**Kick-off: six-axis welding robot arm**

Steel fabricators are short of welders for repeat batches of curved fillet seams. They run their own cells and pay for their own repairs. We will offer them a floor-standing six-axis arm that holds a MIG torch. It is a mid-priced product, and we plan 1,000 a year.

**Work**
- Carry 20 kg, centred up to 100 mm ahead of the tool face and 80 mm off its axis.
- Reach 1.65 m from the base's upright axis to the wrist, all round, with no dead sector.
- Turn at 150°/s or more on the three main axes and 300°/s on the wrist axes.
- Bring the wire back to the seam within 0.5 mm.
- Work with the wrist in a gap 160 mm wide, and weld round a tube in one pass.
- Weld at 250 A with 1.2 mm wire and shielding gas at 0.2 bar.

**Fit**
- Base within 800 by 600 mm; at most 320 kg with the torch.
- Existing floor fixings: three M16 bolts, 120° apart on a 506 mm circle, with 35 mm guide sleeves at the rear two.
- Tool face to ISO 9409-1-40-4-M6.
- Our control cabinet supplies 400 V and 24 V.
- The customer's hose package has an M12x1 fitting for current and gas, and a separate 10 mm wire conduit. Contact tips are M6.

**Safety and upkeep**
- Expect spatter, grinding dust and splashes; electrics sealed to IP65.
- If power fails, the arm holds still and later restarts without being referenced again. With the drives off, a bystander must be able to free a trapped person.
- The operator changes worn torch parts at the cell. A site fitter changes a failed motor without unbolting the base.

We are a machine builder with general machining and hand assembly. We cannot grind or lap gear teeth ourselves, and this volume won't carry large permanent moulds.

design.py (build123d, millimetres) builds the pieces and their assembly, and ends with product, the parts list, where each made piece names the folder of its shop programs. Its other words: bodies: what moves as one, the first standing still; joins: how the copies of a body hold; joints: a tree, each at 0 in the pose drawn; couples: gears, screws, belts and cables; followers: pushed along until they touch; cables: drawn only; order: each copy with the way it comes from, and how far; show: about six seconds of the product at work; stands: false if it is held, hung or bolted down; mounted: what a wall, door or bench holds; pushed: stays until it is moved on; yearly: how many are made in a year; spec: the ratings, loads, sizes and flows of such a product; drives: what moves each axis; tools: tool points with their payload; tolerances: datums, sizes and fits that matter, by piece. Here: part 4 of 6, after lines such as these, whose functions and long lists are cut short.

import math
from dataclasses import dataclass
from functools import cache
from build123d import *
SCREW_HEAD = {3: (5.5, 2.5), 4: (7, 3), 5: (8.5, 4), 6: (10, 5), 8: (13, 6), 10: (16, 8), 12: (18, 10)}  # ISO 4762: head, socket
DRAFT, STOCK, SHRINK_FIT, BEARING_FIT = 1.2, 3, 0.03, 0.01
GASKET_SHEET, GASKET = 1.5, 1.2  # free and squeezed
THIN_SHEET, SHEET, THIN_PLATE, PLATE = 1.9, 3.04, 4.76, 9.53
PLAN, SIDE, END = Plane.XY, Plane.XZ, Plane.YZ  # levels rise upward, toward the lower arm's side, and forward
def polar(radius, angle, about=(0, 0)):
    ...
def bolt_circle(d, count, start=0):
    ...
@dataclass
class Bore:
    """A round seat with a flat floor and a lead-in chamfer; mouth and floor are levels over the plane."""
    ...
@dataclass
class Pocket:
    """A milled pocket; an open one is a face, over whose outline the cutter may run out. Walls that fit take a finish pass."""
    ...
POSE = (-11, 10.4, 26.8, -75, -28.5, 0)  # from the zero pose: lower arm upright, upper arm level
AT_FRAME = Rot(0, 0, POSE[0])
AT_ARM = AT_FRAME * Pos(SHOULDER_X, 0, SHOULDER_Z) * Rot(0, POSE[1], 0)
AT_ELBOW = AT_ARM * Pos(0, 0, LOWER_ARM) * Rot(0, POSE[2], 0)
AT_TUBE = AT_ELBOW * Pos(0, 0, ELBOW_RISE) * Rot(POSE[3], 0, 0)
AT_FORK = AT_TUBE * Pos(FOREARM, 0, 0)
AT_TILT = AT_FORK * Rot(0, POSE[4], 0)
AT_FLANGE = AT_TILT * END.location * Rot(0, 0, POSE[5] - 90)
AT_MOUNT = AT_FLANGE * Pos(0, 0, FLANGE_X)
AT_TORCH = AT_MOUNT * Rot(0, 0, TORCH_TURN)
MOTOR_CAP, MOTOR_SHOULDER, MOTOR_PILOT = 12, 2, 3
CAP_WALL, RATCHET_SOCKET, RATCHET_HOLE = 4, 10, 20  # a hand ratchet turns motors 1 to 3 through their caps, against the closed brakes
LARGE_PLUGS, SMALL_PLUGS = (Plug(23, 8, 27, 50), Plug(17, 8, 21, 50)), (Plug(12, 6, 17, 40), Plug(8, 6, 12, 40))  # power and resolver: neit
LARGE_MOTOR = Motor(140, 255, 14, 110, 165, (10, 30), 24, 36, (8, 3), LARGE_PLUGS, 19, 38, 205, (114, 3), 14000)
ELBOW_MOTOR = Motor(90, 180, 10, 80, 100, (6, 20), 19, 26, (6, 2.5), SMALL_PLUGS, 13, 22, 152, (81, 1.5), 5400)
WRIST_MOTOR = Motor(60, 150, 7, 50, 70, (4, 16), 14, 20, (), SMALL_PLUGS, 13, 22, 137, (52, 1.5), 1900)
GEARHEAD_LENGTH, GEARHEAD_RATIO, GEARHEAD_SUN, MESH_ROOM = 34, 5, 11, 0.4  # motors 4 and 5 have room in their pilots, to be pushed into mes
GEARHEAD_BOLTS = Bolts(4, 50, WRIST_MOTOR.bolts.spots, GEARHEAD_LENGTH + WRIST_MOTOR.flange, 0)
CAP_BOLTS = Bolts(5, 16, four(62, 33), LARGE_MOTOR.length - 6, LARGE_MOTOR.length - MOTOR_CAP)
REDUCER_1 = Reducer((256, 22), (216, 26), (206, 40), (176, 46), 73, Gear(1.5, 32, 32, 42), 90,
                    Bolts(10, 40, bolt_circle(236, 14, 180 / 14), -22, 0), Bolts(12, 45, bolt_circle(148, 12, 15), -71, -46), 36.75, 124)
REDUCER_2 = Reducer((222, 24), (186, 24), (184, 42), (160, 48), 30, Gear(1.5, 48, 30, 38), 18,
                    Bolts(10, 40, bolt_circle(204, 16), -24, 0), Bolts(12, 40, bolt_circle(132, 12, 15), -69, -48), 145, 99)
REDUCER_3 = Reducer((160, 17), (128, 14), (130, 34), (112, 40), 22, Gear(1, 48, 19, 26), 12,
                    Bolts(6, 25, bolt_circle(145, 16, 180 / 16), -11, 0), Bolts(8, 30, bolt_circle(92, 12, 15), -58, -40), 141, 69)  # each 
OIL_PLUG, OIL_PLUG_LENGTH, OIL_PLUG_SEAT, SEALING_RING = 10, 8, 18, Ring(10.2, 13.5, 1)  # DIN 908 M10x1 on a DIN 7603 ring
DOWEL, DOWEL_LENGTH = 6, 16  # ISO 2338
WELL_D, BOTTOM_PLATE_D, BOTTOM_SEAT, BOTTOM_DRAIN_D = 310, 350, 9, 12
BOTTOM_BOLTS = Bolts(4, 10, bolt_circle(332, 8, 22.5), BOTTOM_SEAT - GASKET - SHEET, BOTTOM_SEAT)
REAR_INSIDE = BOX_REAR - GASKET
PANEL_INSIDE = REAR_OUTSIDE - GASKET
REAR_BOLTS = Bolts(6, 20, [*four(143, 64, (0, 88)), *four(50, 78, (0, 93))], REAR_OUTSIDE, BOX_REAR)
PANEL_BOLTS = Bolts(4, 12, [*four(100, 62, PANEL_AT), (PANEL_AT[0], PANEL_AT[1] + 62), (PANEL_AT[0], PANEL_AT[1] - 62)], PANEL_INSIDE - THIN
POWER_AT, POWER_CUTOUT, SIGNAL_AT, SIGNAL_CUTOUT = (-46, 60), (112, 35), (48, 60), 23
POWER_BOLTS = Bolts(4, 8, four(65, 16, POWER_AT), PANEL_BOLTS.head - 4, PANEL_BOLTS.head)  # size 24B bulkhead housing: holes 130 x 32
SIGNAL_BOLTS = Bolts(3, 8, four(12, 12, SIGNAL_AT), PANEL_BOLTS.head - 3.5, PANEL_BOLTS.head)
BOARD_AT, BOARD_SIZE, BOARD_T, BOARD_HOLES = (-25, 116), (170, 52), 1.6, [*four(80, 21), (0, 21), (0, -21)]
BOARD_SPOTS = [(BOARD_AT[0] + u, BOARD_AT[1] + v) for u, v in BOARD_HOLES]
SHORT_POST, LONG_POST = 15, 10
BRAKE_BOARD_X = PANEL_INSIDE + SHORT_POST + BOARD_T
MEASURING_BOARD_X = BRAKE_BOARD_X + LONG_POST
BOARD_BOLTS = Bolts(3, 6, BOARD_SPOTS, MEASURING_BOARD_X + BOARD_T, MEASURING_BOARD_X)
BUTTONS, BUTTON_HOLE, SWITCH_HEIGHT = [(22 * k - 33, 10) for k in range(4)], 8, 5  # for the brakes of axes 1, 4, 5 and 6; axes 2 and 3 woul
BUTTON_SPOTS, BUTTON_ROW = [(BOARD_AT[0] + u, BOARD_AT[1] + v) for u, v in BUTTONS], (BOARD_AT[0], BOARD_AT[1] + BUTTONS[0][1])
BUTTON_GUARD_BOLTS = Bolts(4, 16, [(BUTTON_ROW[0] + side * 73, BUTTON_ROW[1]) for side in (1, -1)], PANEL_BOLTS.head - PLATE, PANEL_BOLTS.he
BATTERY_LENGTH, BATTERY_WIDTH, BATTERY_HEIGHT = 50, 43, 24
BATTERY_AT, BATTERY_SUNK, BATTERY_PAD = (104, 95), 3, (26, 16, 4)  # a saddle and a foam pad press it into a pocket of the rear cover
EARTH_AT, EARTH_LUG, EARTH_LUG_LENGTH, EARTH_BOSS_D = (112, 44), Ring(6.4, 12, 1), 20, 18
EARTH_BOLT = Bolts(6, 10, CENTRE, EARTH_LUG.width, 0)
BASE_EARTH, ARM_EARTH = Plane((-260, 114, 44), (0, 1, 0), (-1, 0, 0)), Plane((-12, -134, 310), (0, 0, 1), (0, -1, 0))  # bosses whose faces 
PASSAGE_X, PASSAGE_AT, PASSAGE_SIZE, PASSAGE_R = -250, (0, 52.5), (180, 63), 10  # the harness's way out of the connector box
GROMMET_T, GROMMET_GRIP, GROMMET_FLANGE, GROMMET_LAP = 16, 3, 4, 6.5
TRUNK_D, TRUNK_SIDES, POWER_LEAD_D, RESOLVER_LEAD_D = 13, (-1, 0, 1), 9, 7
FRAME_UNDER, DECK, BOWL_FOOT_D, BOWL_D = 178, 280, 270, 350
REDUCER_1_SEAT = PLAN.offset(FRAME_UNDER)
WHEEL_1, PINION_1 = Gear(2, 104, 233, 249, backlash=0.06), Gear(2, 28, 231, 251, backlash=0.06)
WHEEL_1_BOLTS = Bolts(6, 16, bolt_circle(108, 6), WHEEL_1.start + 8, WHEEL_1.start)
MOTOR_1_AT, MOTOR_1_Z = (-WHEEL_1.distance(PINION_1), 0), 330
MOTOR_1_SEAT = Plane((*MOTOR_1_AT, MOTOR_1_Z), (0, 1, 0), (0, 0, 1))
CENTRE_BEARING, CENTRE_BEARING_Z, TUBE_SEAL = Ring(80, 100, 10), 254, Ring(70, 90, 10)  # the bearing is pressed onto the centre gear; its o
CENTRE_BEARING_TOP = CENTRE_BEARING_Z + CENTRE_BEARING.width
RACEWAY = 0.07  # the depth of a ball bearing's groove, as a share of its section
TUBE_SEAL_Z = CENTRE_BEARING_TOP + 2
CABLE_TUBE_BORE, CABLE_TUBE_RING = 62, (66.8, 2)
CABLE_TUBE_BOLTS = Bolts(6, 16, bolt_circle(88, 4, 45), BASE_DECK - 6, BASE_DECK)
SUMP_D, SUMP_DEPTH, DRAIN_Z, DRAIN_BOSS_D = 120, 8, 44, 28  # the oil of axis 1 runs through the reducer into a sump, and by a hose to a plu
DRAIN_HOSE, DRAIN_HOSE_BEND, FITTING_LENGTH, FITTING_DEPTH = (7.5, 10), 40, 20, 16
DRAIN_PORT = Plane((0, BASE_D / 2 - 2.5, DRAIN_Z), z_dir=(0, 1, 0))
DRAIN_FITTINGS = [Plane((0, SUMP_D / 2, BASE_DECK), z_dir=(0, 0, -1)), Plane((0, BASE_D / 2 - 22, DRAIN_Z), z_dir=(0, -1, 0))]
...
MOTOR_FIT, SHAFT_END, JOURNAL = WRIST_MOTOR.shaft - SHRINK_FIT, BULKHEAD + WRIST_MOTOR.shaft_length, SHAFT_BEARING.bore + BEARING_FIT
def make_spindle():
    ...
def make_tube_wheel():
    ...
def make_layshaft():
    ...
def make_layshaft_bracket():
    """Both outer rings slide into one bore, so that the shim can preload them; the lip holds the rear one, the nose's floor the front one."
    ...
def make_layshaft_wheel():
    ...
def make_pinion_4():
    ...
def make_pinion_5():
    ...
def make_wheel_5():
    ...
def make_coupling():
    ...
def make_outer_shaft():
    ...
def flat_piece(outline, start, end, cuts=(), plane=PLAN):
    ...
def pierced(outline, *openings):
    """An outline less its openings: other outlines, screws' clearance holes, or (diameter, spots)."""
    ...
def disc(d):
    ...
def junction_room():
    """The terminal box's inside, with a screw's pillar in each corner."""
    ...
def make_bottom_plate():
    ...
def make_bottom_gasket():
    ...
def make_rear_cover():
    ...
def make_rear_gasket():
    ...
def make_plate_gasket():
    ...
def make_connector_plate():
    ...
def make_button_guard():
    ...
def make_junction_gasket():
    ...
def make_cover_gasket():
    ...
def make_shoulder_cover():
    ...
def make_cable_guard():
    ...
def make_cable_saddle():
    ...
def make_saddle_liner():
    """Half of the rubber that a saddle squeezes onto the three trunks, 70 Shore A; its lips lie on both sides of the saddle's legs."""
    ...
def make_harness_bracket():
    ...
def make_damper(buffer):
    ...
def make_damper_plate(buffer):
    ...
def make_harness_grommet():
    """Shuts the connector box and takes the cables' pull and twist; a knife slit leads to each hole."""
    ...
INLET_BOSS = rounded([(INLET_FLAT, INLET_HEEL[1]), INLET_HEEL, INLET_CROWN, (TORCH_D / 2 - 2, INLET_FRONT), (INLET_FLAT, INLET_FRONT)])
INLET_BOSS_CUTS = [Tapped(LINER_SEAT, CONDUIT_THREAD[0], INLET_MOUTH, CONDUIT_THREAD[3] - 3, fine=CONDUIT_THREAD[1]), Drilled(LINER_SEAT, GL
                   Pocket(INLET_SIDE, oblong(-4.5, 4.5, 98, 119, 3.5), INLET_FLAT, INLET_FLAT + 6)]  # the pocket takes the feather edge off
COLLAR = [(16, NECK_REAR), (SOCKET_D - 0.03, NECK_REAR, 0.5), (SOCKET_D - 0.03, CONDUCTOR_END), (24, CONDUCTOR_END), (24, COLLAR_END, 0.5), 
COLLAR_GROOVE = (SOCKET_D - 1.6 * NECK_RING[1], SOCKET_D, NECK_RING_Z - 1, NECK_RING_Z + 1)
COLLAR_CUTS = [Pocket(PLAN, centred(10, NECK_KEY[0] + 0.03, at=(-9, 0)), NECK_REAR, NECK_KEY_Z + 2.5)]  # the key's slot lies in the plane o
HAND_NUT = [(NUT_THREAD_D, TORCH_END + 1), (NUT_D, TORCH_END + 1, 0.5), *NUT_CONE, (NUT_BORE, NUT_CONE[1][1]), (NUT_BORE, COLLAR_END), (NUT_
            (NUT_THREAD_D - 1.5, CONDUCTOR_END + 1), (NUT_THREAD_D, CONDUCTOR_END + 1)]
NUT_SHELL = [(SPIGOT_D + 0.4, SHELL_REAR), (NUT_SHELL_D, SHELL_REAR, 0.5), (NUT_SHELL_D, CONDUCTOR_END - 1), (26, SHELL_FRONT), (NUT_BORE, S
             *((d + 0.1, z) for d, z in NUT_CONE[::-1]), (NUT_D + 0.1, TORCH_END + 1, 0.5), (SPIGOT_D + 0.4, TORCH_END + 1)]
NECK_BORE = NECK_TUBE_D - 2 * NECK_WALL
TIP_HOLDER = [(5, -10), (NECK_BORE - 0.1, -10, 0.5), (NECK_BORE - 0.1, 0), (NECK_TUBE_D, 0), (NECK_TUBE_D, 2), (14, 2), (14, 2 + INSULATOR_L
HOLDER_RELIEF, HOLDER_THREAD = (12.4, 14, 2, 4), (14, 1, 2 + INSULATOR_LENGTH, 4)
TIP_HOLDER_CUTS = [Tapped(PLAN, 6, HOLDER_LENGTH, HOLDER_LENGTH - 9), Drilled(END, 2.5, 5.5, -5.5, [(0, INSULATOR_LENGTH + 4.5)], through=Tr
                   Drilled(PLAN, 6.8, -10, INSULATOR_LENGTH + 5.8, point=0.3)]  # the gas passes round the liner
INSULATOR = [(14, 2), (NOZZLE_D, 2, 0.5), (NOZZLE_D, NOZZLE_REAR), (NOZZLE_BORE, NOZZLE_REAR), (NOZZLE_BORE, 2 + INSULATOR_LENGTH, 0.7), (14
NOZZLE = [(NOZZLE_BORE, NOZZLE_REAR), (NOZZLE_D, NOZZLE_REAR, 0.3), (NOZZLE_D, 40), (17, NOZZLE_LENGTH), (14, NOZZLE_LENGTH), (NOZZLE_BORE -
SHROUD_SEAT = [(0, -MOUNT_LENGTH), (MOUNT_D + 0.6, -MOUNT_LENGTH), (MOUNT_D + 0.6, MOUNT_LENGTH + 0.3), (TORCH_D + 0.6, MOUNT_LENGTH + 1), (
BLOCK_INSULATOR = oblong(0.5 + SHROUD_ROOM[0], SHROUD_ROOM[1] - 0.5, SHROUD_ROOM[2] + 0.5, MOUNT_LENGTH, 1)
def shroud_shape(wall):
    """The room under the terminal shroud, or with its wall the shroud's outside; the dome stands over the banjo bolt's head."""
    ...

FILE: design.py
def make_terminal_shroud():
    """Covers the power block, its gas plug and the banjo bolt; its rim follows the mount and the body."""
    with BuildPart() as shroud:
        add(shroud_shape(INSULATION))
        add(shroud_shape(0), mode=Mode.SUBTRACT)
        turned(SHROUD_SEAT, mode=Mode.SUBTRACT)
        machined([*SHROUD_BOLTS.clear(END), Bore(HOSE_SEAT, HOSE_SEAT_D, INSULATION + 1, 0)])
    return shroud.part


def make_block_insulator():
    """Shuts the shroud toward the earthed mount."""
    return flat_piece(BLOCK_INSULATOR, 0, INSULATION)


def make_inlet_boss():
    """Encloses the live nipple and carries the conduit's coupling; it is bonded between the shoulders of the body's flat."""
    return flat_piece(INLET_BOSS, -INLET_HALF, INLET_HALF, INLET_BOSS_CUTS, END)


def along_neck(bore, outside, start, over=0):
    """A tube on the neck's centre line, from a level to that far over the neck's end."""
    with BuildPart() as tube:
        with BuildLine(SIDE) as path:
            Line((0, start), (0, NECK_REAR + NECK_FIRST))
            bend = JernArc((0, NECK_REAR + NECK_FIRST), (0, 1), NECK_RADIUS, -NECK_BEND)
            Line(bend @ 1, (AT_NOZZLE * Pos(0, 0, over)).position)
        with BuildSketch(PLAN.offset(start)):
            Circle(outside / 2)
            Circle(bore / 2, mode=Mode.SUBTRACT)
        sweep(path=path.line)
    return tube.part


def make_torch_neck():
    return along_neck(NECK_BORE, NECK_TUBE_D, NECK_REAR)


def make_neck_sleeve():
    """Stretched over the neck from the collar to the nozzle's insulator."""
    return along_neck(NECK_TUBE_D, NECK_SLEEVE_D, COLLAR_END, INSULATOR[0][1])


def make_neck_collar():
    return turned_piece(COLLAR, COLLAR_CUTS, groove=COLLAR_GROOVE)


def make_hand_nut():
    return turned_piece(HAND_NUT)


def make_nut_shell():
    return turned_piece(NUT_SHELL)


def make_tip_holder():
    return turned_piece(TIP_HOLDER, TIP_HOLDER_CUTS, groove=HOLDER_RELIEF)


def make_nozzle_insulator():
    return turned_piece(INSULATOR)


def make_gas_nozzle():
    return turned_piece(NOZZLE)


# ================================================================ bought: standard parts
@cache
def make_screw(size, length):
    head, socket = SCREW_HEAD[size]
    with BuildPart() as screw:
        turned([(0, -length), (size, -length, 0.4), (size, 0), (head, 0), (head, size, 0.08 * size), (0, size)])
        prism(PLAN, hexagon(socket), size, 0.45 * size, Mode.SUBTRACT)
    return screw.part


@cache
def make_oil_plug():
    with BuildPart() as plug:
        turned([(0, -OIL_PLUG_LENGTH), (OIL_PLUG, -OIL_PLUG_LENGTH, 0.6), (OIL_PLUG, 0), (14, 0), (14, 3, 0.4), (0, 3)])
        prism(PLAN, hexagon(5), 3, -2, Mode.SUBTRACT)
    return plug.part


@cache
def make_drain_fitting():
    """A push-in fitting with a round body, driven by its inner hexagon."""
    floor = FITTING_LENGTH - FITTING_DEPTH
    with BuildPart() as fitting:
        turned([(0, -OIL_PLUG_LENGTH), (OIL_PLUG, -OIL_PLUG_LENGTH, 0.6), (OIL_PLUG, 0), (16, 0), (16, FITTING_LENGTH, 1), (DRAIN_HOSE[1], FITTING_LENGTH, 0.5), (DRAIN_HOSE[1], floor), (0, floor)])
        prism(PLAN, hexagon(6), floor, -OIL_PLUG_LENGTH, Mode.SUBTRACT)
    return fitting.part


def make_drain_hose():
    start, end = (plane.offset(FITTING_LENGTH - FITTING_DEPTH) for plane in DRAIN_FITTINGS)
    with BuildPart() as hose:
        with BuildLine() as path:
            FilletPolyline(start.origin, (0, start.origin.Y, DRAIN_Z), end.origin, radius=DRAIN_HOSE_BEND)
        with BuildSketch(start):
            Circle(DRAIN_HOSE[1] / 2)
            Circle(DRAIN_HOSE[0] / 2, mode=Mode.SUBTRACT)
        sweep(path=path.line)
    return hose.part


@cache
def make_pin(d, length):
    return turned_piece([(0, 0), (d, 0, 0.1 * d), (d, length, 0.1 * d), (0, length)])


@cache
def make_washer(ring):
    return turned_piece([(ring.bore, 0), (ring.outside, 0), (ring.outside, ring.width), (ring.bore, ring.width)])


@cache
def make_key(shaft, key, middle):
    seat = key_seat(shaft, key, middle)
    return flat_piece(seat.outline, seat.floor, seat.floor + key[0], plane=END)


@cache
def make_o_ring(bore, cord):
    with BuildPart() as ring:
        Torus((bore + cord) / 2, cord / 2)
    return ring.part


@cache
def make_seal(ring):
    """A lip seal; its open side, toward the oil, is up."""
    section = [(0.9, 0), (1, 0.1), (1, 0.9), (0.9, 1), (0.72, 1), (0.72, 0.3), (0.4, 0.3), (0.4, 0.95), (0.22, 0.95), (0, 0.75), (0, 0.68), (0.2, 0.3), (0.2, 0)]
    return turned_piece([(ring.bore + a * (ring.outside - ring.bore), b * ring.width) for a, b in section])


@cache
def make_outer_ring(ring, cone=0, race=0):
    """The raceway's groove is drawn where the balls keep a sliding ring in place."""
    across = ring.outside - ring.bore
    groove = [(ring.bore + a * across, b * ring.width) for a, b in ((0.72, 0.68), (0.72 + race, 0.6), (0.72 + race, 0.4), (0.72, 0.32)) if race]
    return turned_piece([(ring.bore + (0.72 - cone) * across, 0), (ring.outside, 0, 0.4), (ring.outside, ring.width, 0.4), (ring.bore + (0.72 + cone) * across, ring.width), *groove])


@cache
def make_inner_ring(ring, cone=0, race=0):
    """With its balls or rollers, which are drawn as the band that they sweep."""
    across, ends = ring.outside - ring.bore, (0.15, 0.85) if cone else (0.4, 0.6)
    section = [(0.27, 0), (0.27, 0.15), (0.5, 0.15), *((0.72 + race + cone * (2 * b - 1) - 0.06 / across, b) for b in ends), (0.5, 0.85), (0.27, 0.85), (0.27, 1)]
    return turned_piece([(ring.bore, 0, 0.45), *((ring.bore + a * across, b * ring.width) for a, b in section), (ring.bore, ring.width, 0.45)])


@cache
def make_needle_bearing(ring):
    return turned_piece([(ring.bore + 1, 0), (ring.outside, 0, 0.4), (ring.outside, ring.width, 0.4), (ring.bore + 1, ring.width), (ring.bore + 0.04, ring.width - 1.5), (ring.bore + 0.04, 1.5)])


def make_locknut():
    with BuildPart() as nut:
        turned([(LOCKNUT.bore, 0), (LOCKNUT.outside, 0, 0.5), (LOCKNUT.outside, LOCKNUT.width, 4), (LOCKNUT.bore, LOCKNUT.width)])
        with PolarLocations(LOCKNUT.outside / 2, 4):
            Box(6, 7, 3 * LOCKNUT.width, mode=Mode.SUBTRACT)
    return nut.part


@cache
def make_core_plug():
    return turned_piece([(0, -2), (CORE_HOLE_D + 7, -2, 0.8), (CORE_HOLE_D + 7, 0), (CORE_HOLE_D + 0.1, 0), (CORE_HOLE_D + 0.1, 7, 0.8), (CORE_HOLE_D - 4, 7), (CORE_HOLE_D - 4, 0), (0, 0)])


@cache
def make_post(length, stud):
    with BuildPart() as post:
        prism(PLAN, hexagon(5.5), 0, length)
        sleeve(0, 3, -stud, 0)
        sleeve(0, 3, length - 7, length, mode=Mode.SUBTRACT)
    return post.part


@cache
def make_button():
    reach = SHORT_POST - SWITCH_HEIGHT - 0.3
    return turned_piece([(0, -THIN_PLATE - 3), (12, -THIN_PLATE - 3, 1.5), (12, -THIN_PLATE), (BUTTON_HOLE, -THIN_PLATE), (BUTTON_HOLE, 0), (BUTTON_HOLE + 1, 0), (5, 3), (5, reach), (0, reach)])


@cache
def make_ratchet_plug():
    """Snaps into a motor's cap, over the ratchet's socket in the shaft."""
    d = RATCHET_HOLE
    return turned_piece([(0, -CAP_WALL - 4), (d - 3, -CAP_WALL - 4), (d + 1, -CAP_WALL), (d, -CAP_WALL), (d, 0), (d + 6, 0), (d + 6, 2, 0.8), (0, 2)])


def make_power_socket():
    with BuildPart() as socket:
        prism(PLAN, centred(140, 43, 4, POWER_AT), POWER_BOLTS.face, POWER_BOLTS.head)
        prism(PLAN, centred(120, 43, 4, POWER_AT), POWER_BOLTS.head, POWER_BOLTS.face - 19)
        prism(PLAN, centred(110, 33, 2, POWER_AT), POWER_BOLTS.face, POWER_BOLTS.face + 20)
        prism(PLAN, centred(112, 35, 2, POWER_AT), POWER_BOLTS.face - 19, POWER_BOLTS.face - 6, Mode.SUBTRACT)
        with Locations((*POWER_AT, POWER_BOLTS.face - 10)), GridLocations(8, 8, 12, 3):
            Cylinder(1.25, 8)
        machined(POWER_BOLTS.clear())
    return socket.part


def make_signal_socket():
    with BuildPart() as socket:
        prism(PLAN, centred(32, 32, 4, SIGNAL_AT), SIGNAL_BOLTS.face, SIGNAL_BOLTS.head)
        sleeve(0, SIGNAL_CUTOUT - 0.5, SIGNAL_BOLTS.face, SIGNAL_BOLTS.face + 20, spots=[SIGNAL_AT])
        sleeve(19, 23, SIGNAL_BOLTS.head, SIGNAL_BOLTS.face - 18, spots=[SIGNAL_AT])
        with Locations((*SIGNAL_AT, SIGNAL_BOLTS.head - 4)), PolarLocations(6, 8):
            Cylinder(0.5, 8)
        machined(SIGNAL_BOLTS.clear())
    return socket.part


@cache
def make_earth_terminal():
    with BuildPart() as lug:
        prism(PLAN, pierced(wrapped([(0, 0, EARTH_LUG.outside / 2), (-12, 0, 2)]), disc(EARTH_LUG.bore)), 0, EARTH_LUG.width)
        sleeve(0, 6, -EARTH_LUG_LENGTH, -10, END, [(0, 3.2)])
    return lug.part


def make_battery():
    return flat_piece(oblong(-BATTERY_WIDTH / 2, BATTERY_WIDTH / 2, 0, BATTERY_HEIGHT, 8), -BATTERY_LENGTH / 2, BATTERY_LENGTH / 2, plane=SIDE)


def make_battery_pad():
    return flat_piece(centred(*BATTERY_PAD[:2]), SADDLE_HEIGHT - BATTERY_PAD[2], SADDLE_HEIGHT)


def make_junction_box():
    """With its terminal strip, three M20 glands in its front and two M12 glands in its floor."""
    floor = JUNCTION_UNDER + 3
    with BuildPart() as box:
        prism(PLAN, oblong(*JUNCTION, 6), JUNCTION_UNDER, SUMP_FLOOR - GASKET)
        prism(PLAN, junction_room(), SUMP_FLOOR, floor, Mode.SUBTRACT)
        prism(PLAN, oblong(*TERMINALS, 1), floor, TERMINALS_Z + 10)
        for plane, spots, flats, wall, end, d in ((END, GLANDS, 24, JUNCTION[1], GLAND_END, TRUNK_D), (PLAN, LEAD_GLANDS, 15, JUNCTION_UNDER, LEAD_GLAND_END, SMALL_LEAD_D)):
            out = math.copysign(1, end - wall)
            for spot in spots:
                prism(plane, Pos(*spot) * hexagon(flats), wall, end - 6 * out)
            sleeve(0, flats - 3, end - 6 * out, end, plane, spots)
            sleeve(0, d, wall - (JUNCTION_RIM + 1) * out, end, plane, spots, Mode.SUBTRACT)
        machined(JUNCTION_BOLTS.clear())
    return box.part


def make_contact_tip():
    return turned_piece([(1.4, HOLDER_LENGTH - 7), (6, HOLDER_LENGTH - 7, 0.5), (6, HOLDER_LENGTH), (8, HOLDER_LENGTH), (8, NOZZLE_LENGTH - 6), (5, NOZZLE_LENGTH), (1.4, NOZZLE_LENGTH)])


def make_conduit_coupling():
    """Its nut closes a collet on the conduit, which butts on the floor of its bore."""
    d, _, mouth, tip = CONDUIT_THREAD
    with BuildPart() as coupling:
        turned([(0, tip), (d, tip, 0.8), (d, mouth), (14, mouth), (14, CONDUIT_END, 1), (0, CONDUIT_END)])
        for flats, start, end in ((15, mouth, mouth + 4), (17, mouth + 8, CONDUIT_END - 3)):
            prism(PLAN, hexagon(flats), start, end)
        turned([(0, tip), (LINER_D + 0.5, tip), (LINER_D + 0.5, mouth + 6), (CONDUIT_D, mouth + 6), (CONDUIT_D, CONDUIT_END), (0, CONDUIT_END)], mode=Mode.SUBTRACT)
    return coupling.part


def make_banjo_bolt():
    head = BANJO_HEAD + SEALING_RING.width
    with BuildPart() as bolt:
        sleeve(5, 10, 1, head)
        prism(PLAN, hexagon(14), head, head + 5)
        sleeve(0, 4, -6, 6, SIDE, [(0, GAS_WAY[0][0])], Mode.SUBTRACT)
    return bolt.part


# ================================================================ bought: servo motors with brake and resolver
SHAFT_BOLTS = {LARGE_MOTOR: [PINION_BOLT], ELBOW_MOTOR: [INPUT_3_BOLT], WRIST_MOTOR: []}


def motor_section(motor):
    half, flat, notch = motor.side / 2, 0.3 * motor.side, 0.37 * motor.side
    corner = [(half, flat, 1), (notch, flat, 1), (flat, notch, 1), (flat, half, 1)]
    return rounded([(*polar(math.hypot(u, v), math.degrees(math.atan2(v, u)) + turn), r) for turn in range(0, 360, 90) for u, v, r in corner])


def plug_section(d):
    return closed([tuple(Vector(polar(d / 2 - 1, angle)) for angle in (40, 180, 320))])


def motor_levels(motor):
    """The room's diameter; the levels at which the stator begins and ends, the brake begins, and the rear shield begins and ends."""
    return 0.86 * motor.side, *(round(f * motor.length) for f in (0.14, 0.58, 0.64, 0.76, 0.81))


@cache
def make_motor_case(motor):
    room, _, _, _, shield, behind = motor_levels(motor)
    top, flank = motor.length - MOTOR_CAP, motor.side / 2
    with BuildPart() as case:
        prism(PLAN, centred(motor.side, motor.side, 0.11 * motor.side), 0, motor.flange)
        prism(PLAN, motor_section(motor), motor.flange, top)
        turned([(0.6 * motor.pilot, -MOTOR_PILOT), (motor.pilot - 0.03, -MOTOR_PILOT, 0.4), (motor.pilot - 0.03, 0), (0.6 * motor.pilot, 0)])
        prism(PLAN, oblong(flank - 1, flank + 3, -0.28 * motor.side, 0.28 * motor.side), motor.mouth - 16, top)
        for plug, (x, y, _) in zip(motor.plugs, motor.sockets):
            prism(PLAN, wrapped([(x, y, plug.thread / 2 + 1.5), (flank + 3, y, 2.5)]), motor.mouth, motor.mouth + plug.thread + 2)
            sleeve(0, plug.thread, motor.mouth - plug.barrel, motor.mouth, PLAN, [(x, y)])
            machined([Pocket(PLAN, Pos(x, y) * plug_section(plug.thread), motor.mouth - plug.barrel, motor.mouth + plug.thread)])
        sleeve(0, motor.shaft + 6.06, 0, top, mode=Mode.SUBTRACT)
        sleeve(0, room, motor.flange + 4, shield, mode=Mode.SUBTRACT)
        sleeve(0, 0.7 * room, behind, top, mode=Mode.SUBTRACT)
        sleeve(motor.o_ring[0], motor.o_ring[0] + 2.7 * motor.o_ring[1], 0, 0.8 * motor.o_ring[1], mode=Mode.SUBTRACT)
        machined([*motor.bolts.clear(), *[CAP_BOLTS.tapped()] * (motor is LARGE_MOTOR)])
    return case.part


@cache
def make_motor_cap(motor):
    with BuildPart() as cap:
        prism(PLAN, motor_section(motor), motor.length - MOTOR_CAP, motor.length)
        chamfer([e for k in (0, -1) for e in cap.faces().sort_by(Axis.Z)[k].edges()], 0.6)
        sleeve(0, 0.6 * motor.side, motor.length - MOTOR_CAP, motor.length - CAP_WALL, mode=Mode.SUBTRACT)
        machined([*CAP_BOLTS.clear(PLAN, motor.length) * (motor is LARGE_MOTOR),
                  *[Bore(PLAN, RATCHET_HOLE, motor.length, motor.length - CAP_WALL, through=True)] * (motor is not WRIST_MOTOR)])
    return cap.part


@cache
def make_stator(motor):
    room, start, end, *_ = motor_levels(motor)
    return turned_piece([(0.56 * room, start + 8), (0.62 * room, start), (0.9 * room, start), (room, start + 8), (room, end - 8), (0.9 * room, end), (0.62 * room, end), (0.56 * room, end - 8)])


@cache
def make_rotor(motor):
    """Shaft, magnets and brake disc."""
    room, start, end, brake, shield, behind = motor_levels(motor)
    journal, tail = motor.shaft + 6, motor.length - MOTOR_CAP - 2
    with BuildPart() as rotor:
        turned([(0, -motor.shaft_length), (motor.shaft, -motor.shaft_length, 0.6), (motor.shaft, -MOTOR_SHOULDER), (journal, -MOTOR_SHOULDER), (journal, motor.flange + 4.1), (journal + 4, motor.flange + 4.1),
                (journal + 4, start + 8), (0.54 * room, start + 8), (0.54 * room, end - 8), (journal, end - 8), (journal, shield - 5), (0.8 * room, shield - 5), (0.8 * room, shield - 0.1),
                (journal, shield - 0.1), (journal, tail), (0, tail)])
        if motor.key:
            prism(PLAN, oblong(0, motor.shaft / 2 + motor.key[1], -motor.key[0] / 2, motor.key[0] / 2), 2 - motor.shaft_length, -MOTOR_SHOULDER - 2)
        machined([bolt.tapped() for bolt in SHAFT_BOLTS[motor]])
        if motor is not WRIST_MOTOR:
            prism(PLAN, hexagon(RATCHET_SOCKET), tail, tail - 12, Mode.SUBTRACT)
    return rotor.part


@cache
def make_brake(motor):
    room, _, _, start, shield, _ = motor_levels(motor)
    return turned_piece([(motor.shaft + 9, start), (room, start), (room, shield), (0.84 * room, shield), (0.84 * room, shield - 5.2), (motor.shaft + 9, shield - 5.2)])


@cache
def make_resolver(motor):
    room, *_, start = motor_levels(motor)
    return turned_piece([(motor.shaft + 7, start + 1), (0.6 * room, start + 1), (0.6 * room, start), (0.7 * room, start), (0.7 * room, start + 9), (0.5 * room, start + 13), (motor.shaft + 7, start + 13)])


@cache
def make_plug(size):
    """A round plug with a key flat and a coupling nut."""
    grip, body = 0.8 * size.nut, size.nut - 2
    with BuildPart() as plug:
        turned([(0, -size.length), (0.55 * size.nut, -size.length), (body, 10 - size.length), (body, -grip), (size.nut, -grip, 0.5), (size.nut, 0, 0.5), (size.thread, 0), (size.thread, -size.barrel), (0, -size.barrel)])
        prism(PLAN, plug_section(size.thread), -size.barrel, size.thread - size.barrel - 1)
    return plug.part


# ================================================================ bought: cycloidal reducers, the planetary gearhead of motor 6 and lapped hypoid sets
@cache
def make_reducer_case(reducer):
    (flange_d, flange), (spigot_d, spigot), (body_d, body), inside = reducer.flange, reducer.spigot, reducer.body, reducer.carrier[0] + 0.06
    with BuildPart() as case:
        turned([(inside, -body), (body_d, -body, 1), (body_d, -flange), (flange_d, -flange, 1), (flange_d, 0, 0.5), (spigot_d - 0.04, 0), (spigot_d - 0.04, spigot, 1), (inside, spigot),
                (inside, spigot - 10), (inside - 10, spigot - 10), (inside - 10, 14 - body), (inside, 14 - body)])
        sleeve(reducer.o_rings[0][0], spigot_d + 2, 5.6, 8.4, mode=Mode.SUBTRACT)
        machined(reducer.case_bolts.clear(PLAN, -flange if flange > -reducer.case_bolts.head else None))
    return case.part

@cache
def make_reducer_carrier(reducer):
    (d, face), spigot, body, gear = reducer.carrier, reducer.spigot[1], reducer.body[1], reducer.crank
    cranks = bolt_circle(reducer.sun + gear.tip + 0.6, 3)
    with BuildPart() as carrier:
        turned([(reducer.bore, -face), (d - 0.04, -face, 0.8), (d - 0.04, 13.95 - body), (d - 10.1, 13.95 - body), (d - 10.1, spigot - 9.95), (d - 0.04, spigot - 9.95), (d - 0.04, gear.start - 2), (reducer.bore, gear.start - 2)])
        sleeve(reducer.o_rings[1][0] - 0.8, reducer.o_rings[1][0] + 4.8, -face, 1.6 - face, mode=Mode.SUBTRACT)
        machined([reducer.carrier_bolts.tapped()])
        sleeve(0, 0.3 * gear.tip, gear.start - 2, gear.end + 1, spots=cranks)
        crank = Solid.extrude(toothed(gear), (0, 0, gear.end - gear.start))
        add([Pos(*spot, gear.start) * crank for spot in cranks])
    return carrier.part


def make_centre_gear():
    """Reducer 1's hollow input; its teeth are drawn at their root."""
    d, top = REDUCER_1.sun, CENTRE_BEARING_TOP - 0.5
    start = FRAME_UNDER + REDUCER_1.crank.start - 1.9
    return turned_piece([(REDUCER_1.bore, start), (d, start), (d, WHEEL_1.start - 9), (124, WHEEL_1.start - 9), (124, WHEEL_1.start), (d - 0.03, WHEEL_1.start), (d - 0.03, WHEEL_1.end, 0.5), (85, WHEEL_1.end),
                         (85, CENTRE_BEARING_Z), (CENTRE_BEARING.bore + BEARING_FIT, CENTRE_BEARING_Z), (CENTRE_BEARING.bore + BEARING_FIT, top, 0.5), (REDUCER_1.bore, top)], [WHEEL_1_BOLTS.tapped(PLAN, WHEEL_1.start - 9)])


def make_input_gear(reducer, motor, bolt):
    """Keyed to the motor's shaft and drawn onto its shoulder by a screw; its teeth are drawn at their root."""
    tip, hub = bolt.head, bolt.head + reducer.crank.end - reducer.crank.start + 3
    return turned_piece([(0, tip), (reducer.sun, tip, 0.5), (reducer.sun, hub), (motor.shaft + 14, hub), (motor.shaft + 14, -MOTOR_SHOULDER), (motor.shaft, -MOTOR_SHOULDER, 0.5), (motor.shaft, -motor.shaft_length - 0.5),
                         (0, -motor.shaft_length - 0.5)], bolt.clear(), key=(motor.key[0], motor.shaft / 2 + motor.key[1] + 0.3, -motor.shaft_length, 0))


def make_gearhead_case():
    """It has the motor's flange on both faces; the motor's screws pass through it."""
    motor, (ring, cord) = WRIST_MOTOR, WRIST_MOTOR.o_ring
    with BuildPart() as case:
        prism(PLAN, pierced(centred(motor.side, motor.side, 0.11 * motor.side), motor.bolts), 0, GEARHEAD_LENGTH)
        turned([(0, -MOTOR_PILOT), (motor.pilot - 0.03, -MOTOR_PILOT, 0.4), (motor.pilot - 0.03, 0), (0, 0)])
        turned([(0, -MOTOR_PILOT), (25.06, -MOTOR_PILOT), (25.06, 3), (motor.pilot, 3), (motor.pilot, 26), (30, 26), (30, 30), (motor.pilot, 30), (motor.pilot, GEARHEAD_LENGTH), (0, GEARHEAD_LENGTH)], mode=Mode.SUBTRACT)
        sleeve(ring, ring + 2.7 * cord, 0, 0.8 * cord, mode=Mode.SUBTRACT)
    return case.part


def make_gearhead_carrier():
    """With its planets and bearings, which are drawn as the band that they sweep."""
    shaft, end, rim = WRIST_MOTOR.shaft, -WRIST_MOTOR.shaft_length, WRIST_MOTOR.pilot - 0.06
    return turned_piece([(0, end), (shaft, end, 0.6), (shaft, -MOTOR_SHOULDER), (25, -MOTOR_SHOULDER), (25, 3.05), (rim, 3.05), (rim, 25.95), (HUB_D + 2, 25.95), (HUB_D + 2, 11.5), (GEARHEAD_SUN + 0.6, 11.5),
                         (GEARHEAD_SUN + 0.6, 3.5), (0, 3.5)])


def make_gearhead_sun():
    """Shrunk on the motor's shaft; its teeth are drawn at their root."""
    top, floor = GEARHEAD_LENGTH - MOTOR_SHOULDER, GEARHEAD_LENGTH - WRIST_MOTOR.shaft_length - 0.3
    return turned_piece([(0, 4), (GEARHEAD_SUN, 4, 0.5), (GEARHEAD_SUN, 12), (HUB_D, 12, 1), (HUB_D, top), (MOTOR_FIT, top, 0.5), (MOTOR_FIT, floor), (0, floor)])


def make_hypoid_wheel(teeth):
    """Its spiral angle follows from the offset, the ratio and the pinion's pitch diameter."""
    tips, inner, outer = HYPOID_Y + PINION_NEEDLE.bore / 2 + 0.3, HYPOID_WHEEL.bore / 2, HYPOID_WHEEL.outside / 2 - 0.1
    step, offset = 360 / teeth, math.asin(2 * HYPOID_OFFSET / (inner + outer))
    spiral = (math.cos(offset) - (inner + outer) * HYPOID_STARTS / teeth / HYPOID_PINION_D) / math.sin(offset)
    sweep_angle = math.degrees(spiral * math.log(outer / inner))

    def tooth(share, z):
        return Wire.make_polygon([(*polar(r, a + side * share * step), z) for r, a, side in ((inner, 0, -1), (outer, sweep_angle, -1), (outer, sweep_angle, 1), (inner, 0, 1))])

    with BuildPart() as wheel:
        turned([(TILT_BEARING.bore, HUB_FACE, 0.5), (HUB_FLANGE, HUB_FACE), (HYPOID_WHEEL.bore - 1, tips + 2.6), (HYPOID_WHEEL.outside, tips + 2.6), (HYPOID_WHEEL.outside, HYPOID_BOLTS.head, 0.5), (TILT_BEARING.bore, HYPOID_BOLTS.head)])
        machined(HYPOID_BOLTS.clear())
        add([Rot(0, 0, step * k) * Solid.make_loft([tooth(0.1, tips), tooth(0.32, tips + 2.8)], True) for k in range(teeth)])
    return wheel.part


OFFSET_KEY_X = (OFFSET_GEAR_REAR + OFFSET_GEAR_FRONT) / 2


@cache
def make_hypoid_pinion():
    """Its spiral teeth are drawn at their root."""
    return turned_piece([(0, OFFSET_BOLT.face), (PINION_BEARING.bore, OFFSET_BOLT.face, 0.4), (PINION_BEARING.bore, PINION_SHOULDER), (PINION_NEEDLE.bore, PINION_SHOULDER), (PINION_NEEDLE.bore, -32, 0.8), (0, -32)],
                        [OFFSET_BOLT.tapped(), key_seat(PINION_BEARING.bore, SMALL_KEY, OFFSET_KEY_X)])


# ================================================================ circuit boards
BOARD = pierced(centred(*BOARD_SIZE), (3.2, BOARD_HOLES))


def make_brake_board():
    return flat_piece(BOARD, 0, BOARD_T)


def make_measuring_board():
    return flat_piece(BOARD, 0, BOARD_T)


# ================================================================ assembly
def on(link, plane, level=0, spot=(0, 0), flip=False):
    """The place at that level and spot of a link's plane."""
    return link * plane.location * Pos(*spot, level) * Rot(180 * flip, 0, 0)


GROUND = Location()
AT_REDUCERS = [on(AT_FRAME, REDUCER_1_SEAT), on(AT_FRAME, REDUCER_2_SEAT), on(AT_ELBOW, REDUCER_3_SEAT)]
AT_CARRIERS = [on(GROUND, REDUCER_1_SEAT), on(AT_ARM, SHOULDER_SEAT), on(AT_ARM, ELBOW_SEAT)]
AT_MOTORS = [on(AT_FRAME, MOTOR_1_SEAT), on(AT_FRAME, MOTOR_2_SEAT), on(AT_ELBOW, MOTOR_3_SEAT), *(on(AT_ELBOW, seat, level) for seat, level in zip(WRIST_MOTOR_SEATS, (0, 0, GEARHEAD_LENGTH)))]
AT_GEARHEAD = on(AT_ELBOW, WRIST_MOTOR_SEATS[2])
MOTORS = [LARGE_MOTOR] * 2 + [ELBOW_MOTOR] + [WRIST_MOTOR] * 3
AT_SADDLES = [on(GROUND, BATTERY_SADDLE), *(on(AT_FRAME, plane) for plane in FRAME_SADDLES), *(on(AT_ARM, plane) for plane in ARM_SADDLES), on(AT_ELBOW, BRACKET_SADDLE)]
AT_DAMPERS, AT_ELBOW_DAMPERS = [on(AT_ARM, plane) for plane in ARM_DAMPERS], [on(AT_ELBOW, plane) for plane in ELBOW_DAMPERS]
AT_PANEL, ARM_SIDE, ALONG_ELBOW, ALONG_TUBE, ALONG_FORK, ALONG_TILT = on(GROUND, END), on(AT_ARM, SIDE), on(AT_ELBOW, END), on(AT_TUBE, END), on(AT_FORK, END), on(AT_TILT, END)
AT_EARTHS = [on(GROUND, END, REAR_INSIDE, EARTH_AT), on(GROUND, BASE_EARTH), on(AT_ARM, ARM_EARTH)]
AT_BRAKE_BOARD, AT_MEASURING_BOARD = AT_PANEL * Pos(*BOARD_AT, BRAKE_BOARD_X) * Rot(0, 180, 0), AT_PANEL * Pos(*BOARD_AT, MEASURING_BOARD_X)
AT_LAY, AT_HUBS, AT_CHEEKS = on(AT_ELBOW, LAY_SEAT), [on(AT_TILT, plane) * Rot(0, 0, k * 180 / MITRE_TEETH) for k, plane in enumerate(FORK_SIDES)], [on(AT_FORK, plane) for plane in FORK_SIDES]
LAY_TURN = Rot(0, 0, meshed(TUBE_WHEEL, POSE[3], LAY_ANGLE, LAY_PINION) - LAY_ANGLE)
AT_PINIONS = [ALONG_FORK * Pos(*spot) * Rot(0, 0, meshed(INPUT_5, 0, HYPOID_ANGLE + turn, INPUT_5)) for spot, turn in zip(HYPOID_SPOTS, (0, 180))]
AT_AXLE_BEARINGS = [AT_HUBS[1] * Pos(0, 0, AXLE_BEARING_Y + k * AXLE_BEARING.width) for k in (0, 1)]
AT_PINION_BEARINGS = [place * Pos(0, 0, GEAR_ROOM_FLOOR + SHIM + k * PINION_BEARING.width) for place in AT_PINIONS for k in (1, 0)]
AT_LAY_BEARINGS = [AT_LAY * Pos(0, 0, x) for x in LAY_BEARING_X]
AT_SHAFT_BEARINGS = [ALONG_TUBE * Pos(0, 0, x) for x in (SPINDLE_REAR, SHAFT_BEARING_X)]
AT_FLANGE_BEARINGS = [AT_FLANGE * Pos(0, 0, x) for x in FLANGE_BEARING_X]
AT_OIL_PLUGS = [*(on(link, plane) for link, plugs in ((AT_FRAME, FRAME_PLUGS), (AT_ELBOW, HOUSING_PLUGS), (AT_FORK, FORK_PLUGS)) for plane, _ in plugs), on(GROUND, DRAIN_PORT)]
AT_BANJO, AT_LINER, AT_GAS_PLUG, AT_TIP = on(AT_TORCH, BANJO_SEAT), on(AT_TORCH, LINER_SEAT), on(AT_TORCH, PLAN, POWER_BLOCK_REAR, GAS_WAY[0], True), AT_TORCH * AT_NOZZLE
AT_REAR_TAPER, TAPER = on(AT_TUBE, END, REAR_TAPER_X + REAR_TAPER.width, flip=True), 0.16
# Every screw is set with thread locker, which also seals those that stand in oil; the metal joints round oil (nose, both ends of the spindle, wrist flange,
# wrist covers, trunnion, bearing retainer) are closed with flange sealant. Neither is drawn
SCREWS = {
    "Bottom screw": (BOTTOM_BOLTS, [GROUND]),
    "Rear cover screw": (REAR_BOLTS, [AT_PANEL]),
    "Connector plate screw": (PANEL_BOLTS, [AT_PANEL]),
    "Power socket screw": (POWER_BOLTS, [AT_PANEL]),
    "Signal socket screw": (SIGNAL_BOLTS, [AT_PANEL]),
    "Button guard screw": (BUTTON_GUARD_BOLTS, [AT_PANEL]),
    "Earth screw": (EARTH_BOLT, AT_EARTHS),
    "Board screw": (BOARD_BOLTS, [AT_PANEL]),
    "Saddle screw": (SADDLE_BOLTS, AT_SADDLES),
    "Cable tube screw": (CABLE_TUBE_BOLTS, [GROUND]),
    "Carrier 1 screw": (REDUCER_1.carrier_bolts, [AT_CARRIERS[0]]),
    "Case 1 screw": (REDUCER_1.case_bolts, [AT_REDUCERS[0]]),
    "Wheel 1 screw": (WHEEL_1_BOLTS, [AT_FRAME]),
    "Stop pin screw": (STOP_BOLT, [on(AT_FRAME, END)]),
    "Pinion screw": (PINION_BOLT, [AT_MOTORS[0]]),
    "End cap screw": (CAP_BOLTS, AT_MOTORS[:2]),
    "Main flange screw": (LARGE_MOTOR.bolts, AT_MOTORS[:2]),
    "Input 2 screw": (INPUT_2_BOLT, [AT_MOTORS[1]]),
    "Carrier 2 screw": (REDUCER_2.carrier_bolts, [AT_CARRIERS[1]]),
    "Case 2 screw": (REDUCER_2.case_bolts, [AT_REDUCERS[1]]),
    "Shoulder cover screw": (SHOULDER_BOLTS, [ARM_SIDE]),
    "Guard screw": (GUARD_BOLTS, [ARM_SIDE]),
    "Damper screw": (SHOULDER_BUFFER.bolts, AT_DAMPERS),
    "Elbow damper screw": (ELBOW_BUFFER.bolts, AT_ELBOW_DAMPERS),
    "Input 3 screw": (INPUT_3_BOLT, [AT_MOTORS[2]]),
    "Carrier 3 screw": (REDUCER_3.carrier_bolts, [AT_CARRIERS[2]]),
    "Case 3 screw": (REDUCER_3.case_bolts, [AT_REDUCERS[2]]),
    "Elbow flange screw": (ELBOW_MOTOR.bolts, [AT_MOTORS[2]]),
    "Nose screw": (NOSE_BOLTS, [ALONG_ELBOW]),
    "Cover screw": (COVER_BOLTS, [ALONG_ELBOW]),
    "Junction box screw": (JUNCTION_BOLTS, [AT_ELBOW]),
    "Bracket screw": (BRACKET_BOLTS, [on(AT_ELBOW, SIDE)]),
    "Bulkhead screw": (WRIST_MOTOR.bolts, AT_MOTORS[3:5]),
    "Gearhead screw": (GEARHEAD_BOLTS, [AT_GEARHEAD]),
    "Layshaft bracket screw": (LAY_BOLTS, [AT_LAY]),
    "Tube wheel screw": (TUBE_WHEEL_BOLTS, [ALONG_TUBE]),
    "Arm tube screw": (TUBE_BOLTS, [ALONG_TUBE]),
    "Fork screw": (WRIST_BOLTS, [ALONG_FORK]),
    "Thrust plate screw": (THRUST_BOLTS, [ALONG_FORK]),
    "Offset gear screw": (OFFSET_BOLT, AT_PINIONS),
    "Hypoid screw": (HYPOID_BOLTS, AT_HUBS),
    "Wrist cover screw": (WRIST_COVER_BOLTS, AT_CHEEKS),
    "Trunnion screw": (TRUNNION_BOLTS, [AT_HUBS[0]]),
    "Axle screw": (AXLE_BOLT, [AT_HUBS[0]]),
    "Mitre gear screw": (MITRE_BOLT, [AT_FLANGE]),
    "Retainer screw": (RETAINER_BOLTS, [ALONG_TILT]),
    "Tool screw": (TOOL_BOLTS, [AT_MOUNT]),
    "Torch lock screw": (LOCK_BOLT, [on(AT_MOUNT, LOCK_SEAT)]),
    "Shroud screw": (SHROUD_BOLTS, [on(AT_TORCH, END)]),
}


def fitted(name):
    bolts, places = SCREWS[name]
    return [screw for place in places for screw in bolts.at(place)]


if __name__ == "__main__":
    assembly = Compound(children=[
        GROUND * make_base(),  # Base-1
        Pos(0, 0, BOTTOM_SEAT - GASKET) * make_bottom_gasket(),  # Bottom gasket-1
        Pos(0, 0, BOTTOM_BOLTS.head) * make_bottom_plate(),  # Bottom plate-1
        *fitted("Bottom screw"),  # Bottom screw
        AT_PANEL * Pos(0, 0, PASSAGE_X - GROMMET_FLANGE) * make_harness_grommet(),  # Harness grommet-1
        AT_PANEL * Pos(0, 0, REAR_INSIDE) * make_rear_gasket(),  # Rear gasket-1
        AT_PANEL * make_rear_cover(),  # Rear cover-1
        *fitted("Rear cover screw"),  # Rear cover screw
        AT_PANEL * Pos(0, 0, PANEL_INSIDE) * make_plate_gasket(),  # Plate gasket-1
        AT_PANEL * make_connector_plate(),  # Connector plate-1
        *fitted("Connector plate screw"),  # Connector plate screw
        AT_PANEL * make_power_socket(),  # Power socket-1
        *fitted("Power socket screw"),  # Power socket screw
        AT_PANEL * make_signal_socket(),  # Signal socket-1
        *fitted("Signal socket screw"),  # Signal socket screw
        *[place * make_earth_terminal() for place in AT_EARTHS],  # Earth terminal
        *fitted("Earth screw"),  # Earth screw
        *[AT_PANEL * Pos(*spot, PANEL_INSIDE) * make_button() for spot in BUTTON_SPOTS],  # Button boot
        AT_PANEL * make_button_guard(),  # Button guard-1
        *fitted("Button guard screw"),  # Button guard screw
        *[AT_PANEL * Pos(*spot, PANEL_INSIDE) * make_post(SHORT_POST, 4) for spot in BOARD_SPOTS],  # Plate post
        AT_BRAKE_BOARD * make_brake_board(),  # Brake board-1
        *[AT_PANEL * Pos(*spot, BRAKE_BOARD_X) * make_post(LONG_POST, 6) for spot in BOARD_SPOTS],  # Board post
        AT_MEASURING_BOARD * make_measuring_board(),  # Measuring board-1
        *fitted("Board screw"),  # Board screw
        AT_SADDLES[0] * Pos(0, 0, -BATTERY_SUNK) * make_battery(),  # Battery-1
        AT_SADDLES[0] * make_battery_pad(),  # Battery pad-1
        *[on(place, PLAN, SADDLE_HEIGHT * upper, flip=upper) * make_saddle_liner() for place in AT_SADDLES[1:] for upper in (False, True)],  # Saddle liner
        *[place * make_cable_saddle() for place in AT_SADDLES],  # Cable saddle
        *fitted("Saddle screw"),  # Saddle screw
        GROUND * make_cable_tube(),  # Cable tube-1
        Pos(0, 0, sum(CABLE_TUBE_GROOVE[2:]) / 2) * make_o_ring(*CABLE_TUBE_RING),  # Cable tube O-ring-1
        *fitted("Cable tube screw"),  # Cable tube screw
        *[on(GROUND, plane) * make_drain_fitting() for plane in DRAIN_FITTINGS],  # Drain fitting
        GROUND * make_drain_hose(),  # Drain hose-1

        AT_CARRIERS[0] * make_reducer_carrier(REDUCER_1),  # Reducer 1 carrier-1
        AT_REDUCERS[0] * make_reducer_case(REDUCER_1),  # Reducer 1 case-1
        AT_FRAME * make_centre_gear(),  # Reducer 1 input gear-1
        AT_REDUCERS[0] * Pos(0, 0, 7) * make_o_ring(*REDUCER_1.o_rings[0]),  # Case 1 O-ring-1
        AT_CARRIERS[0] * Pos(0, 0, 0.8 - REDUCER_1.carrier[1]) * make_o_ring(*REDUCER_1.o_rings[1]),  # Carrier 1 O-ring-1
        *fitted("Carrier 1 screw"),  # Carrier 1 screw
        *fitted("Case 1 screw"),  # Case 1 screw
        AT_FRAME * make_wheel_1(),  # Wheel 1-1
        *fitted("Wheel 1 screw"),  # Wheel 1 screw
        AT_FRAME * Pos(0, 0, CENTRE_BEARING_Z) * make_inner_ring(CENTRE_BEARING, race=RACEWAY),  # Centre bearing inner-1
        AT_FRAME * Pos(0, 0, CENTRE_BEARING_Z) * make_outer_ring(CENTRE_BEARING, race=RACEWAY),  # Centre bearing outer-1
        on(AT_FRAME, PLAN, TUBE_SEAL_Z + TUBE_SEAL.width, flip=True) * make_seal(TUBE_SEAL),  # Cable tube seal-1
        AT_FRAME * make_frame(),  # Frame-1
        AT_FRAME * Pos(STOP_X, 0, STOP_PIVOT) * make_stop_pin(),  # Stop pin-1
        AT_FRAME * Pos(STOP_X, 0, STOP_TIP + 1.5) * make_stop_sleeve(),  # Stop sleeve-1
        *fitted("Stop pin screw"),  # Stop pin screw
        AT_FRAME * Pos(*MOTOR_1_AT) * Rot(0, 0, meshed(WHEEL_1, 0, 180, PINION_1)) * make_pinion_1(),  # Pinion 1-1
        AT_MOTORS[0] * Pos(0, 0, PINION_BOLT.head) * make_washer(PINION_WASHER),  # Pinion washer-1
        *fitted("Pinion screw"),  # Pinion screw
        *[place * make_motor_case(LARGE_MOTOR) for place in AT_MOTORS[:2]],  # Main motor case
        *[place * make_stator(LARGE_MOTOR) for place in AT_MOTORS[:2]],  # Main motor stator
        AT_MOTORS[0] * Rot(0, 0, meshed(WHEEL_1, 0, 180, PINION_1) - 90) * make_rotor(LARGE_MOTOR),  # Main motor rotor-1
        AT_MOTORS[1] * make_rotor(LARGE_MOTOR),  # Main motor rotor-2
        *[place * make_brake(LARGE_MOTOR) for place in AT_MOTORS[:2]],  # Main motor brake
        *[place * make_resolver(LARGE_MOTOR) for place in AT_MOTORS[:2]],  # Main motor resolver
        *[place * make_motor_cap(LARGE_MOTOR) for place in AT_MOTORS[:2]],  # Main motor cap
        *fitted("End cap screw"),  # End cap screw
        *fitted("Main flange screw"),  # Main flange screw
        *[place * Pos(0, 0, 0.4 * LARGE_MOTOR.o_ring[1]) * make_o_ring(*LARGE_MOTOR.o_ring) for place in AT_MOTORS[:2]],  # Main flange O-ring
        *[place * Pos(*LARGE_MOTOR.sockets[0]) * make_plug(LARGE_PLUGS[0]) for place in AT_MOTORS[:2]],  # Large power plug
        *[place * Pos(*LARGE_MOTOR.sockets[1]) * make_plug(LARGE_PLUGS[1]) for place in AT_MOTORS[:2]],  # Large resolver plug

        AT_CARRIERS[1] * make_reducer_carrier(REDUCER_2),  # Reducer 2 carrier-1
        AT_REDUCERS[1] * make_reducer_case(REDUCER_2),  # Reducer 2 case-1
        AT_MOTORS[1] * make_input_gear(REDUCER_2, LARGE_MOTOR, INPUT_2_BOLT),  # Reducer 2 input gear-1
        *fitted("Input 2 screw"),  # Input 2 screw

        AT_REDUCERS[1] * Pos(0, 0, 7) * make_o_ring(*REDUCER_2.o_rings[0]),  # Case 2 O-ring-1
        AT_CARRIERS[1] * Pos(0, 0, 0.8 - REDUCER_2.carrier[1]) * make_o_ring(*REDUCER_2.o_rings[1]),  # Carrier 2 O-ring-1
        *fitted("Carrier 2 screw"),  # Carrier 2 screw
        *fitted("Case 2 screw"),  # Case 2 screw
        AT_ARM * make_lower_arm(),  # Lower arm-1
        ARM_SIDE * Pos(0, 0, SHOULDER_BOLTS.face) * make_shoulder_cover(),  # Shoulder cover-1
        *fitted("Shoulder cover screw"),  # Shoulder cover screw
        ARM_SIDE * Pos(0, 0, GUARD_BOLTS.face) * make_cable_guard(),  # Cable guard-1
        *fitted("Guard screw"),  # Guard screw
        *[ARM_SIDE * Pos(*spot, seat) * make_core_plug() for spot, seat in zip(CORE_HOLES, CORE_PLUG_SEATS)],  # Core hole cap
        *[place * make_damper_plate(SHOULDER_BUFFER) for place in AT_DAMPERS],  # Damper plate
        *[place * Pos(0, 0, THIN_SHEET) * make_damper(SHOULDER_BUFFER) for place in AT_DAMPERS],  # Damper
        *fitted("Damper screw"),  # Damper screw
        *[place * make_damper_plate(ELBOW_BUFFER) for place in AT_ELBOW_DAMPERS],  # Elbow damper plate
        *[place * Pos(0, 0, THIN_SHEET) * make_damper(ELBOW_BUFFER) for place in AT_ELBOW_DAMPERS],  # Elbow damper
        *fitted("Elbow damper screw"),  # Elbow damper screw

        AT_CARRIERS[2] * make_reducer_carrier(REDUCER_3),  # Reducer 3 carrier-1
        AT_REDUCERS[2] * make_reducer_case(REDUCER_3),  # Reducer 3 case-1
        AT_MOTORS[2] * make_input_gear(REDUCER_3, ELBOW_MOTOR, INPUT_3_BOLT),  # Reducer 3 input gear-1
        *fitted("Input 3 screw"),  # Input 3 screw
        AT_REDUCERS[2] * Pos(0, 0, 7) * make_o_ring(*REDUCER_3.o_rings[0]),  # Case 3 O-ring-1
        AT_CARRIERS[2] * Pos(0, 0, 0.8 - REDUCER_3.carrier[1]) * make_o_ring(*REDUCER_3.o_rings[1]),  # Carrier 3 O-ring-1
        *fitted("Carrier 3 screw"),  # Carrier 3 screw
        *fitted("Case 3 screw"),  # Case 3 screw
        AT_MOTORS[2] * make_motor_case(ELBOW_MOTOR),  # Elbow motor case-1
        AT_MOTORS[2] * make_stator(ELBOW_MOTOR),  # Elbow motor stator-1
        AT_MOTORS[2] * make_rotor(ELBOW_MOTOR),  # Elbow motor rotor-1
        AT_MOTORS[2] * make_brake(ELBOW_MOTOR),  # Elbow motor brake-1
        AT_MOTORS[2] * make_resolver(ELBOW_MOTOR),  # Elbow motor resolver-1
        AT_MOTORS[2] * make_motor_cap(ELBOW_MOTOR),  # Elbow motor cap-1
        *[place * Pos(0, 0, motor.length) * make_ratchet_plug() for place, motor in zip(AT_MOTORS[:3], MOTORS)],  # Ratchet plug
        *fitted("Elbow flange screw"),  # Elbow flange screw
        AT_MOTORS[2] * Pos(0, 0, 0.4 * ELBOW_MOTOR.o_ring[1]) * make_o_ring(*ELBOW_MOTOR.o_ring),  # Elbow flange O-ring-1
        AT_ELBOW * make_elbow_housing(),  # Elbow housing-1
        AT_ELBOW * make_nose(),  # Nose-1
        *fitted("Nose screw"),  # Nose screw
        *[ALONG_ELBOW * Pos(*spot, HOUSING_FRONT - DOWEL_LENGTH / 2) * make_pin(DOWEL, DOWEL_LENGTH) for spot in NOSE_DOWELS],  # Nose dowel
        ALONG_ELBOW * Pos(0, 0, COVER_SEAT) * make_cover_gasket(),  # Cover gasket-1
        AT_ELBOW * make_motor_cover(),  # Motor cover-1
        *fitted("Cover screw"),  # Cover screw
        AT_ELBOW * Pos(0, 0, SUMP_FLOOR - GASKET) * make_junction_gasket(),  # Junction gasket-1
        AT_ELBOW * make_junction_box(),  # Junction box-1
        *fitted("Junction box screw"),  # Junction box screw
        AT_ELBOW * make_harness_bracket(),  # Harness bracket-1
        *fitted("Bracket screw"),  # Bracket screw
        *[place * Pos(0, 0, SEALING_RING.width) * make_oil_plug() for place in AT_OIL_PLUGS],  # Oil plug
        *[place * make_washer(SEALING_RING) for place in (*AT_OIL_PLUGS, AT_BANJO * Pos(0, 0, BANJO_HEAD), AT_GAS_PLUG)],  # Sealing ring

        *[place * make_motor_case(WRIST_MOTOR) for place in AT_MOTORS[3:]],  # Wrist motor case
        *[place * make_stator(WRIST_MOTOR) for place in AT_MOTORS[3:]],  # Wrist motor stator
        *[place * make_rotor(WRIST_MOTOR) for place in AT_MOTORS[3:]],  # Wrist motor rotor
        *[place * make_brake(WRIST_MOTOR) for place in AT_MOTORS[3:]],  # Wrist motor brake
        *[place * make_resolver(WRIST_MOTOR) for place in AT_MOTORS[3:]],  # Wrist motor resolver
        *[place * make_motor_cap(WRIST_MOTOR) for place in AT_MOTORS[3:]],  # Wrist motor cap
        *fitted("Bulkhead screw"),  # Bulkhead screw
        *[place * Pos(0, 0, 0.4 * WRIST_MOTOR.o_ring[1]) * make_o_ring(*WRIST_MOTOR.o_ring) for place in (*AT_MOTORS[3:], AT_GEARHEAD)],  # Bulkhead O-ring
        *[place * Pos(*motor.sockets[0]) * make_plug(SMALL_PLUGS[0]) for place, motor in zip(AT_MOTORS[2:], MOTORS[2:])],  # Small power plug
        *[place * Pos(*motor.sockets[1]) * make_plug(SMALL_PLUGS[1]) for place, motor in zip(AT_MOTORS[2:], MOTORS[2:])],  # Small resolver plug
        AT_GEARHEAD * make_gearhead_case(),  # Gearhead case-1
        AT_GEARHEAD * make_gearhead_carrier(),  # Gearhead carrier-1
        AT_GEARHEAD * make_gearhead_sun(),  # Gearhead sun-1
        *fitted("Gearhead screw"),  # Gearhead screw
        ALONG_ELBOW * Pos(*MOTOR_4_AT) * Rot(0, 0, meshed(LAY_WHEEL, LAY_ANGLE, 90, PINION_4)) * make_pinion_4(),  # Pinion 4-1
        AT_LAY * make_layshaft_wheel(),  # Layshaft wheel-1
        AT_LAY * LAY_TURN * make_layshaft(),  # Layshaft-1
        *[place * make_inner_ring(LAY_BEARING, race=RACEWAY) for place in AT_LAY_BEARINGS],  # Layshaft bearing inner
        *[place * make_outer_ring(LAY_BEARING, race=RACEWAY) for place in AT_LAY_BEARINGS],  # Layshaft bearing outer
        AT_LAY * Pos(0, 0, LAY_END) * make_washer(LAY_SHIM),  # Layshaft shim-1
        AT_LAY * make_layshaft_bracket(),  # Layshaft bracket-1
        *fitted("Layshaft bracket screw"),  # Layshaft bracket screw
        ALONG_TUBE * make_tube_wheel(),  # Tube wheel-1
        *fitted("Tube wheel screw"),  # Tube wheel screw
        ALONG_TUBE * make_spindle(),  # Spindle-1
        ALONG_TUBE * Pos(0, 0, REAR_TAPER_X - LOCKNUT.width) * make_locknut(),  # Locknut-1
        AT_REAR_TAPER * make_inner_ring(REAR_TAPER, TAPER),  # Rear taper bearing inner-1
        AT_REAR_TAPER * make_outer_ring(REAR_TAPER, TAPER),  # Rear taper bearing outer-1
        ALONG_TUBE * Pos(0, 0, FRONT_TAPER_X) * make_inner_ring(FRONT_TAPER, TAPER),  # Front taper bearing inner-1
        ALONG_TUBE * Pos(0, 0, FRONT_TAPER_X) * make_outer_ring(FRONT_TAPER, TAPER),  # Front taper bearing outer-1
        on(AT_TUBE, END, SPINDLE_SEAL_X + SPINDLE_SEAL.width, flip=True) * make_seal(SPINDLE_SEAL),  # Spindle seal-1
        AT_TUBE * make_arm_tube(),  # Arm tube-1
        ALONG_TUBE * Pos(0, 0, TUBE_REAR + TUBE_RING_GROOVE.width / 2) * make_o_ring(*TUBE_RING),  # Arm tube O-ring-1
        *fitted("Arm tube screw"),  # Arm tube screw
        AT_LAY * LAY_TURN * make_pinion_5(),  # Pinion 5-1
        ALONG_TUBE * make_wheel_5(),  # Wheel 5-1
        ALONG_TUBE * make_outer_shaft(),  # Outer shaft-1
        *[place * make_inner_ring(SHAFT_BEARING) for place in AT_SHAFT_BEARINGS],  # Shaft bearing inner
        *[place * make_outer_ring(SHAFT_BEARING) for place in AT_SHAFT_BEARINGS],  # Shaft bearing outer
        on(AT_TUBE, END, TUBE_WHEEL.start + REAR_SHAFT_SEAL.width, flip=True) * make_seal(REAR_SHAFT_SEAL),  # Rear shaft seal-1
        on(AT_TUBE, END, TUBE_RECESS - FRONT_SHAFT_SEAL.width) * make_seal(FRONT_SHAFT_SEAL),  # Front shaft seal-1
        *[on(AT_TUBE, END, OUTER_SHAFT_REAR - INNER_SHAFT_SEAL.width - 1, flip=rear) * make_seal(INNER_SHAFT_SEAL) for rear in (False, True)],  # Inner shaft seal
        ALONG_TUBE * make_coupling(),  # Coupling-1
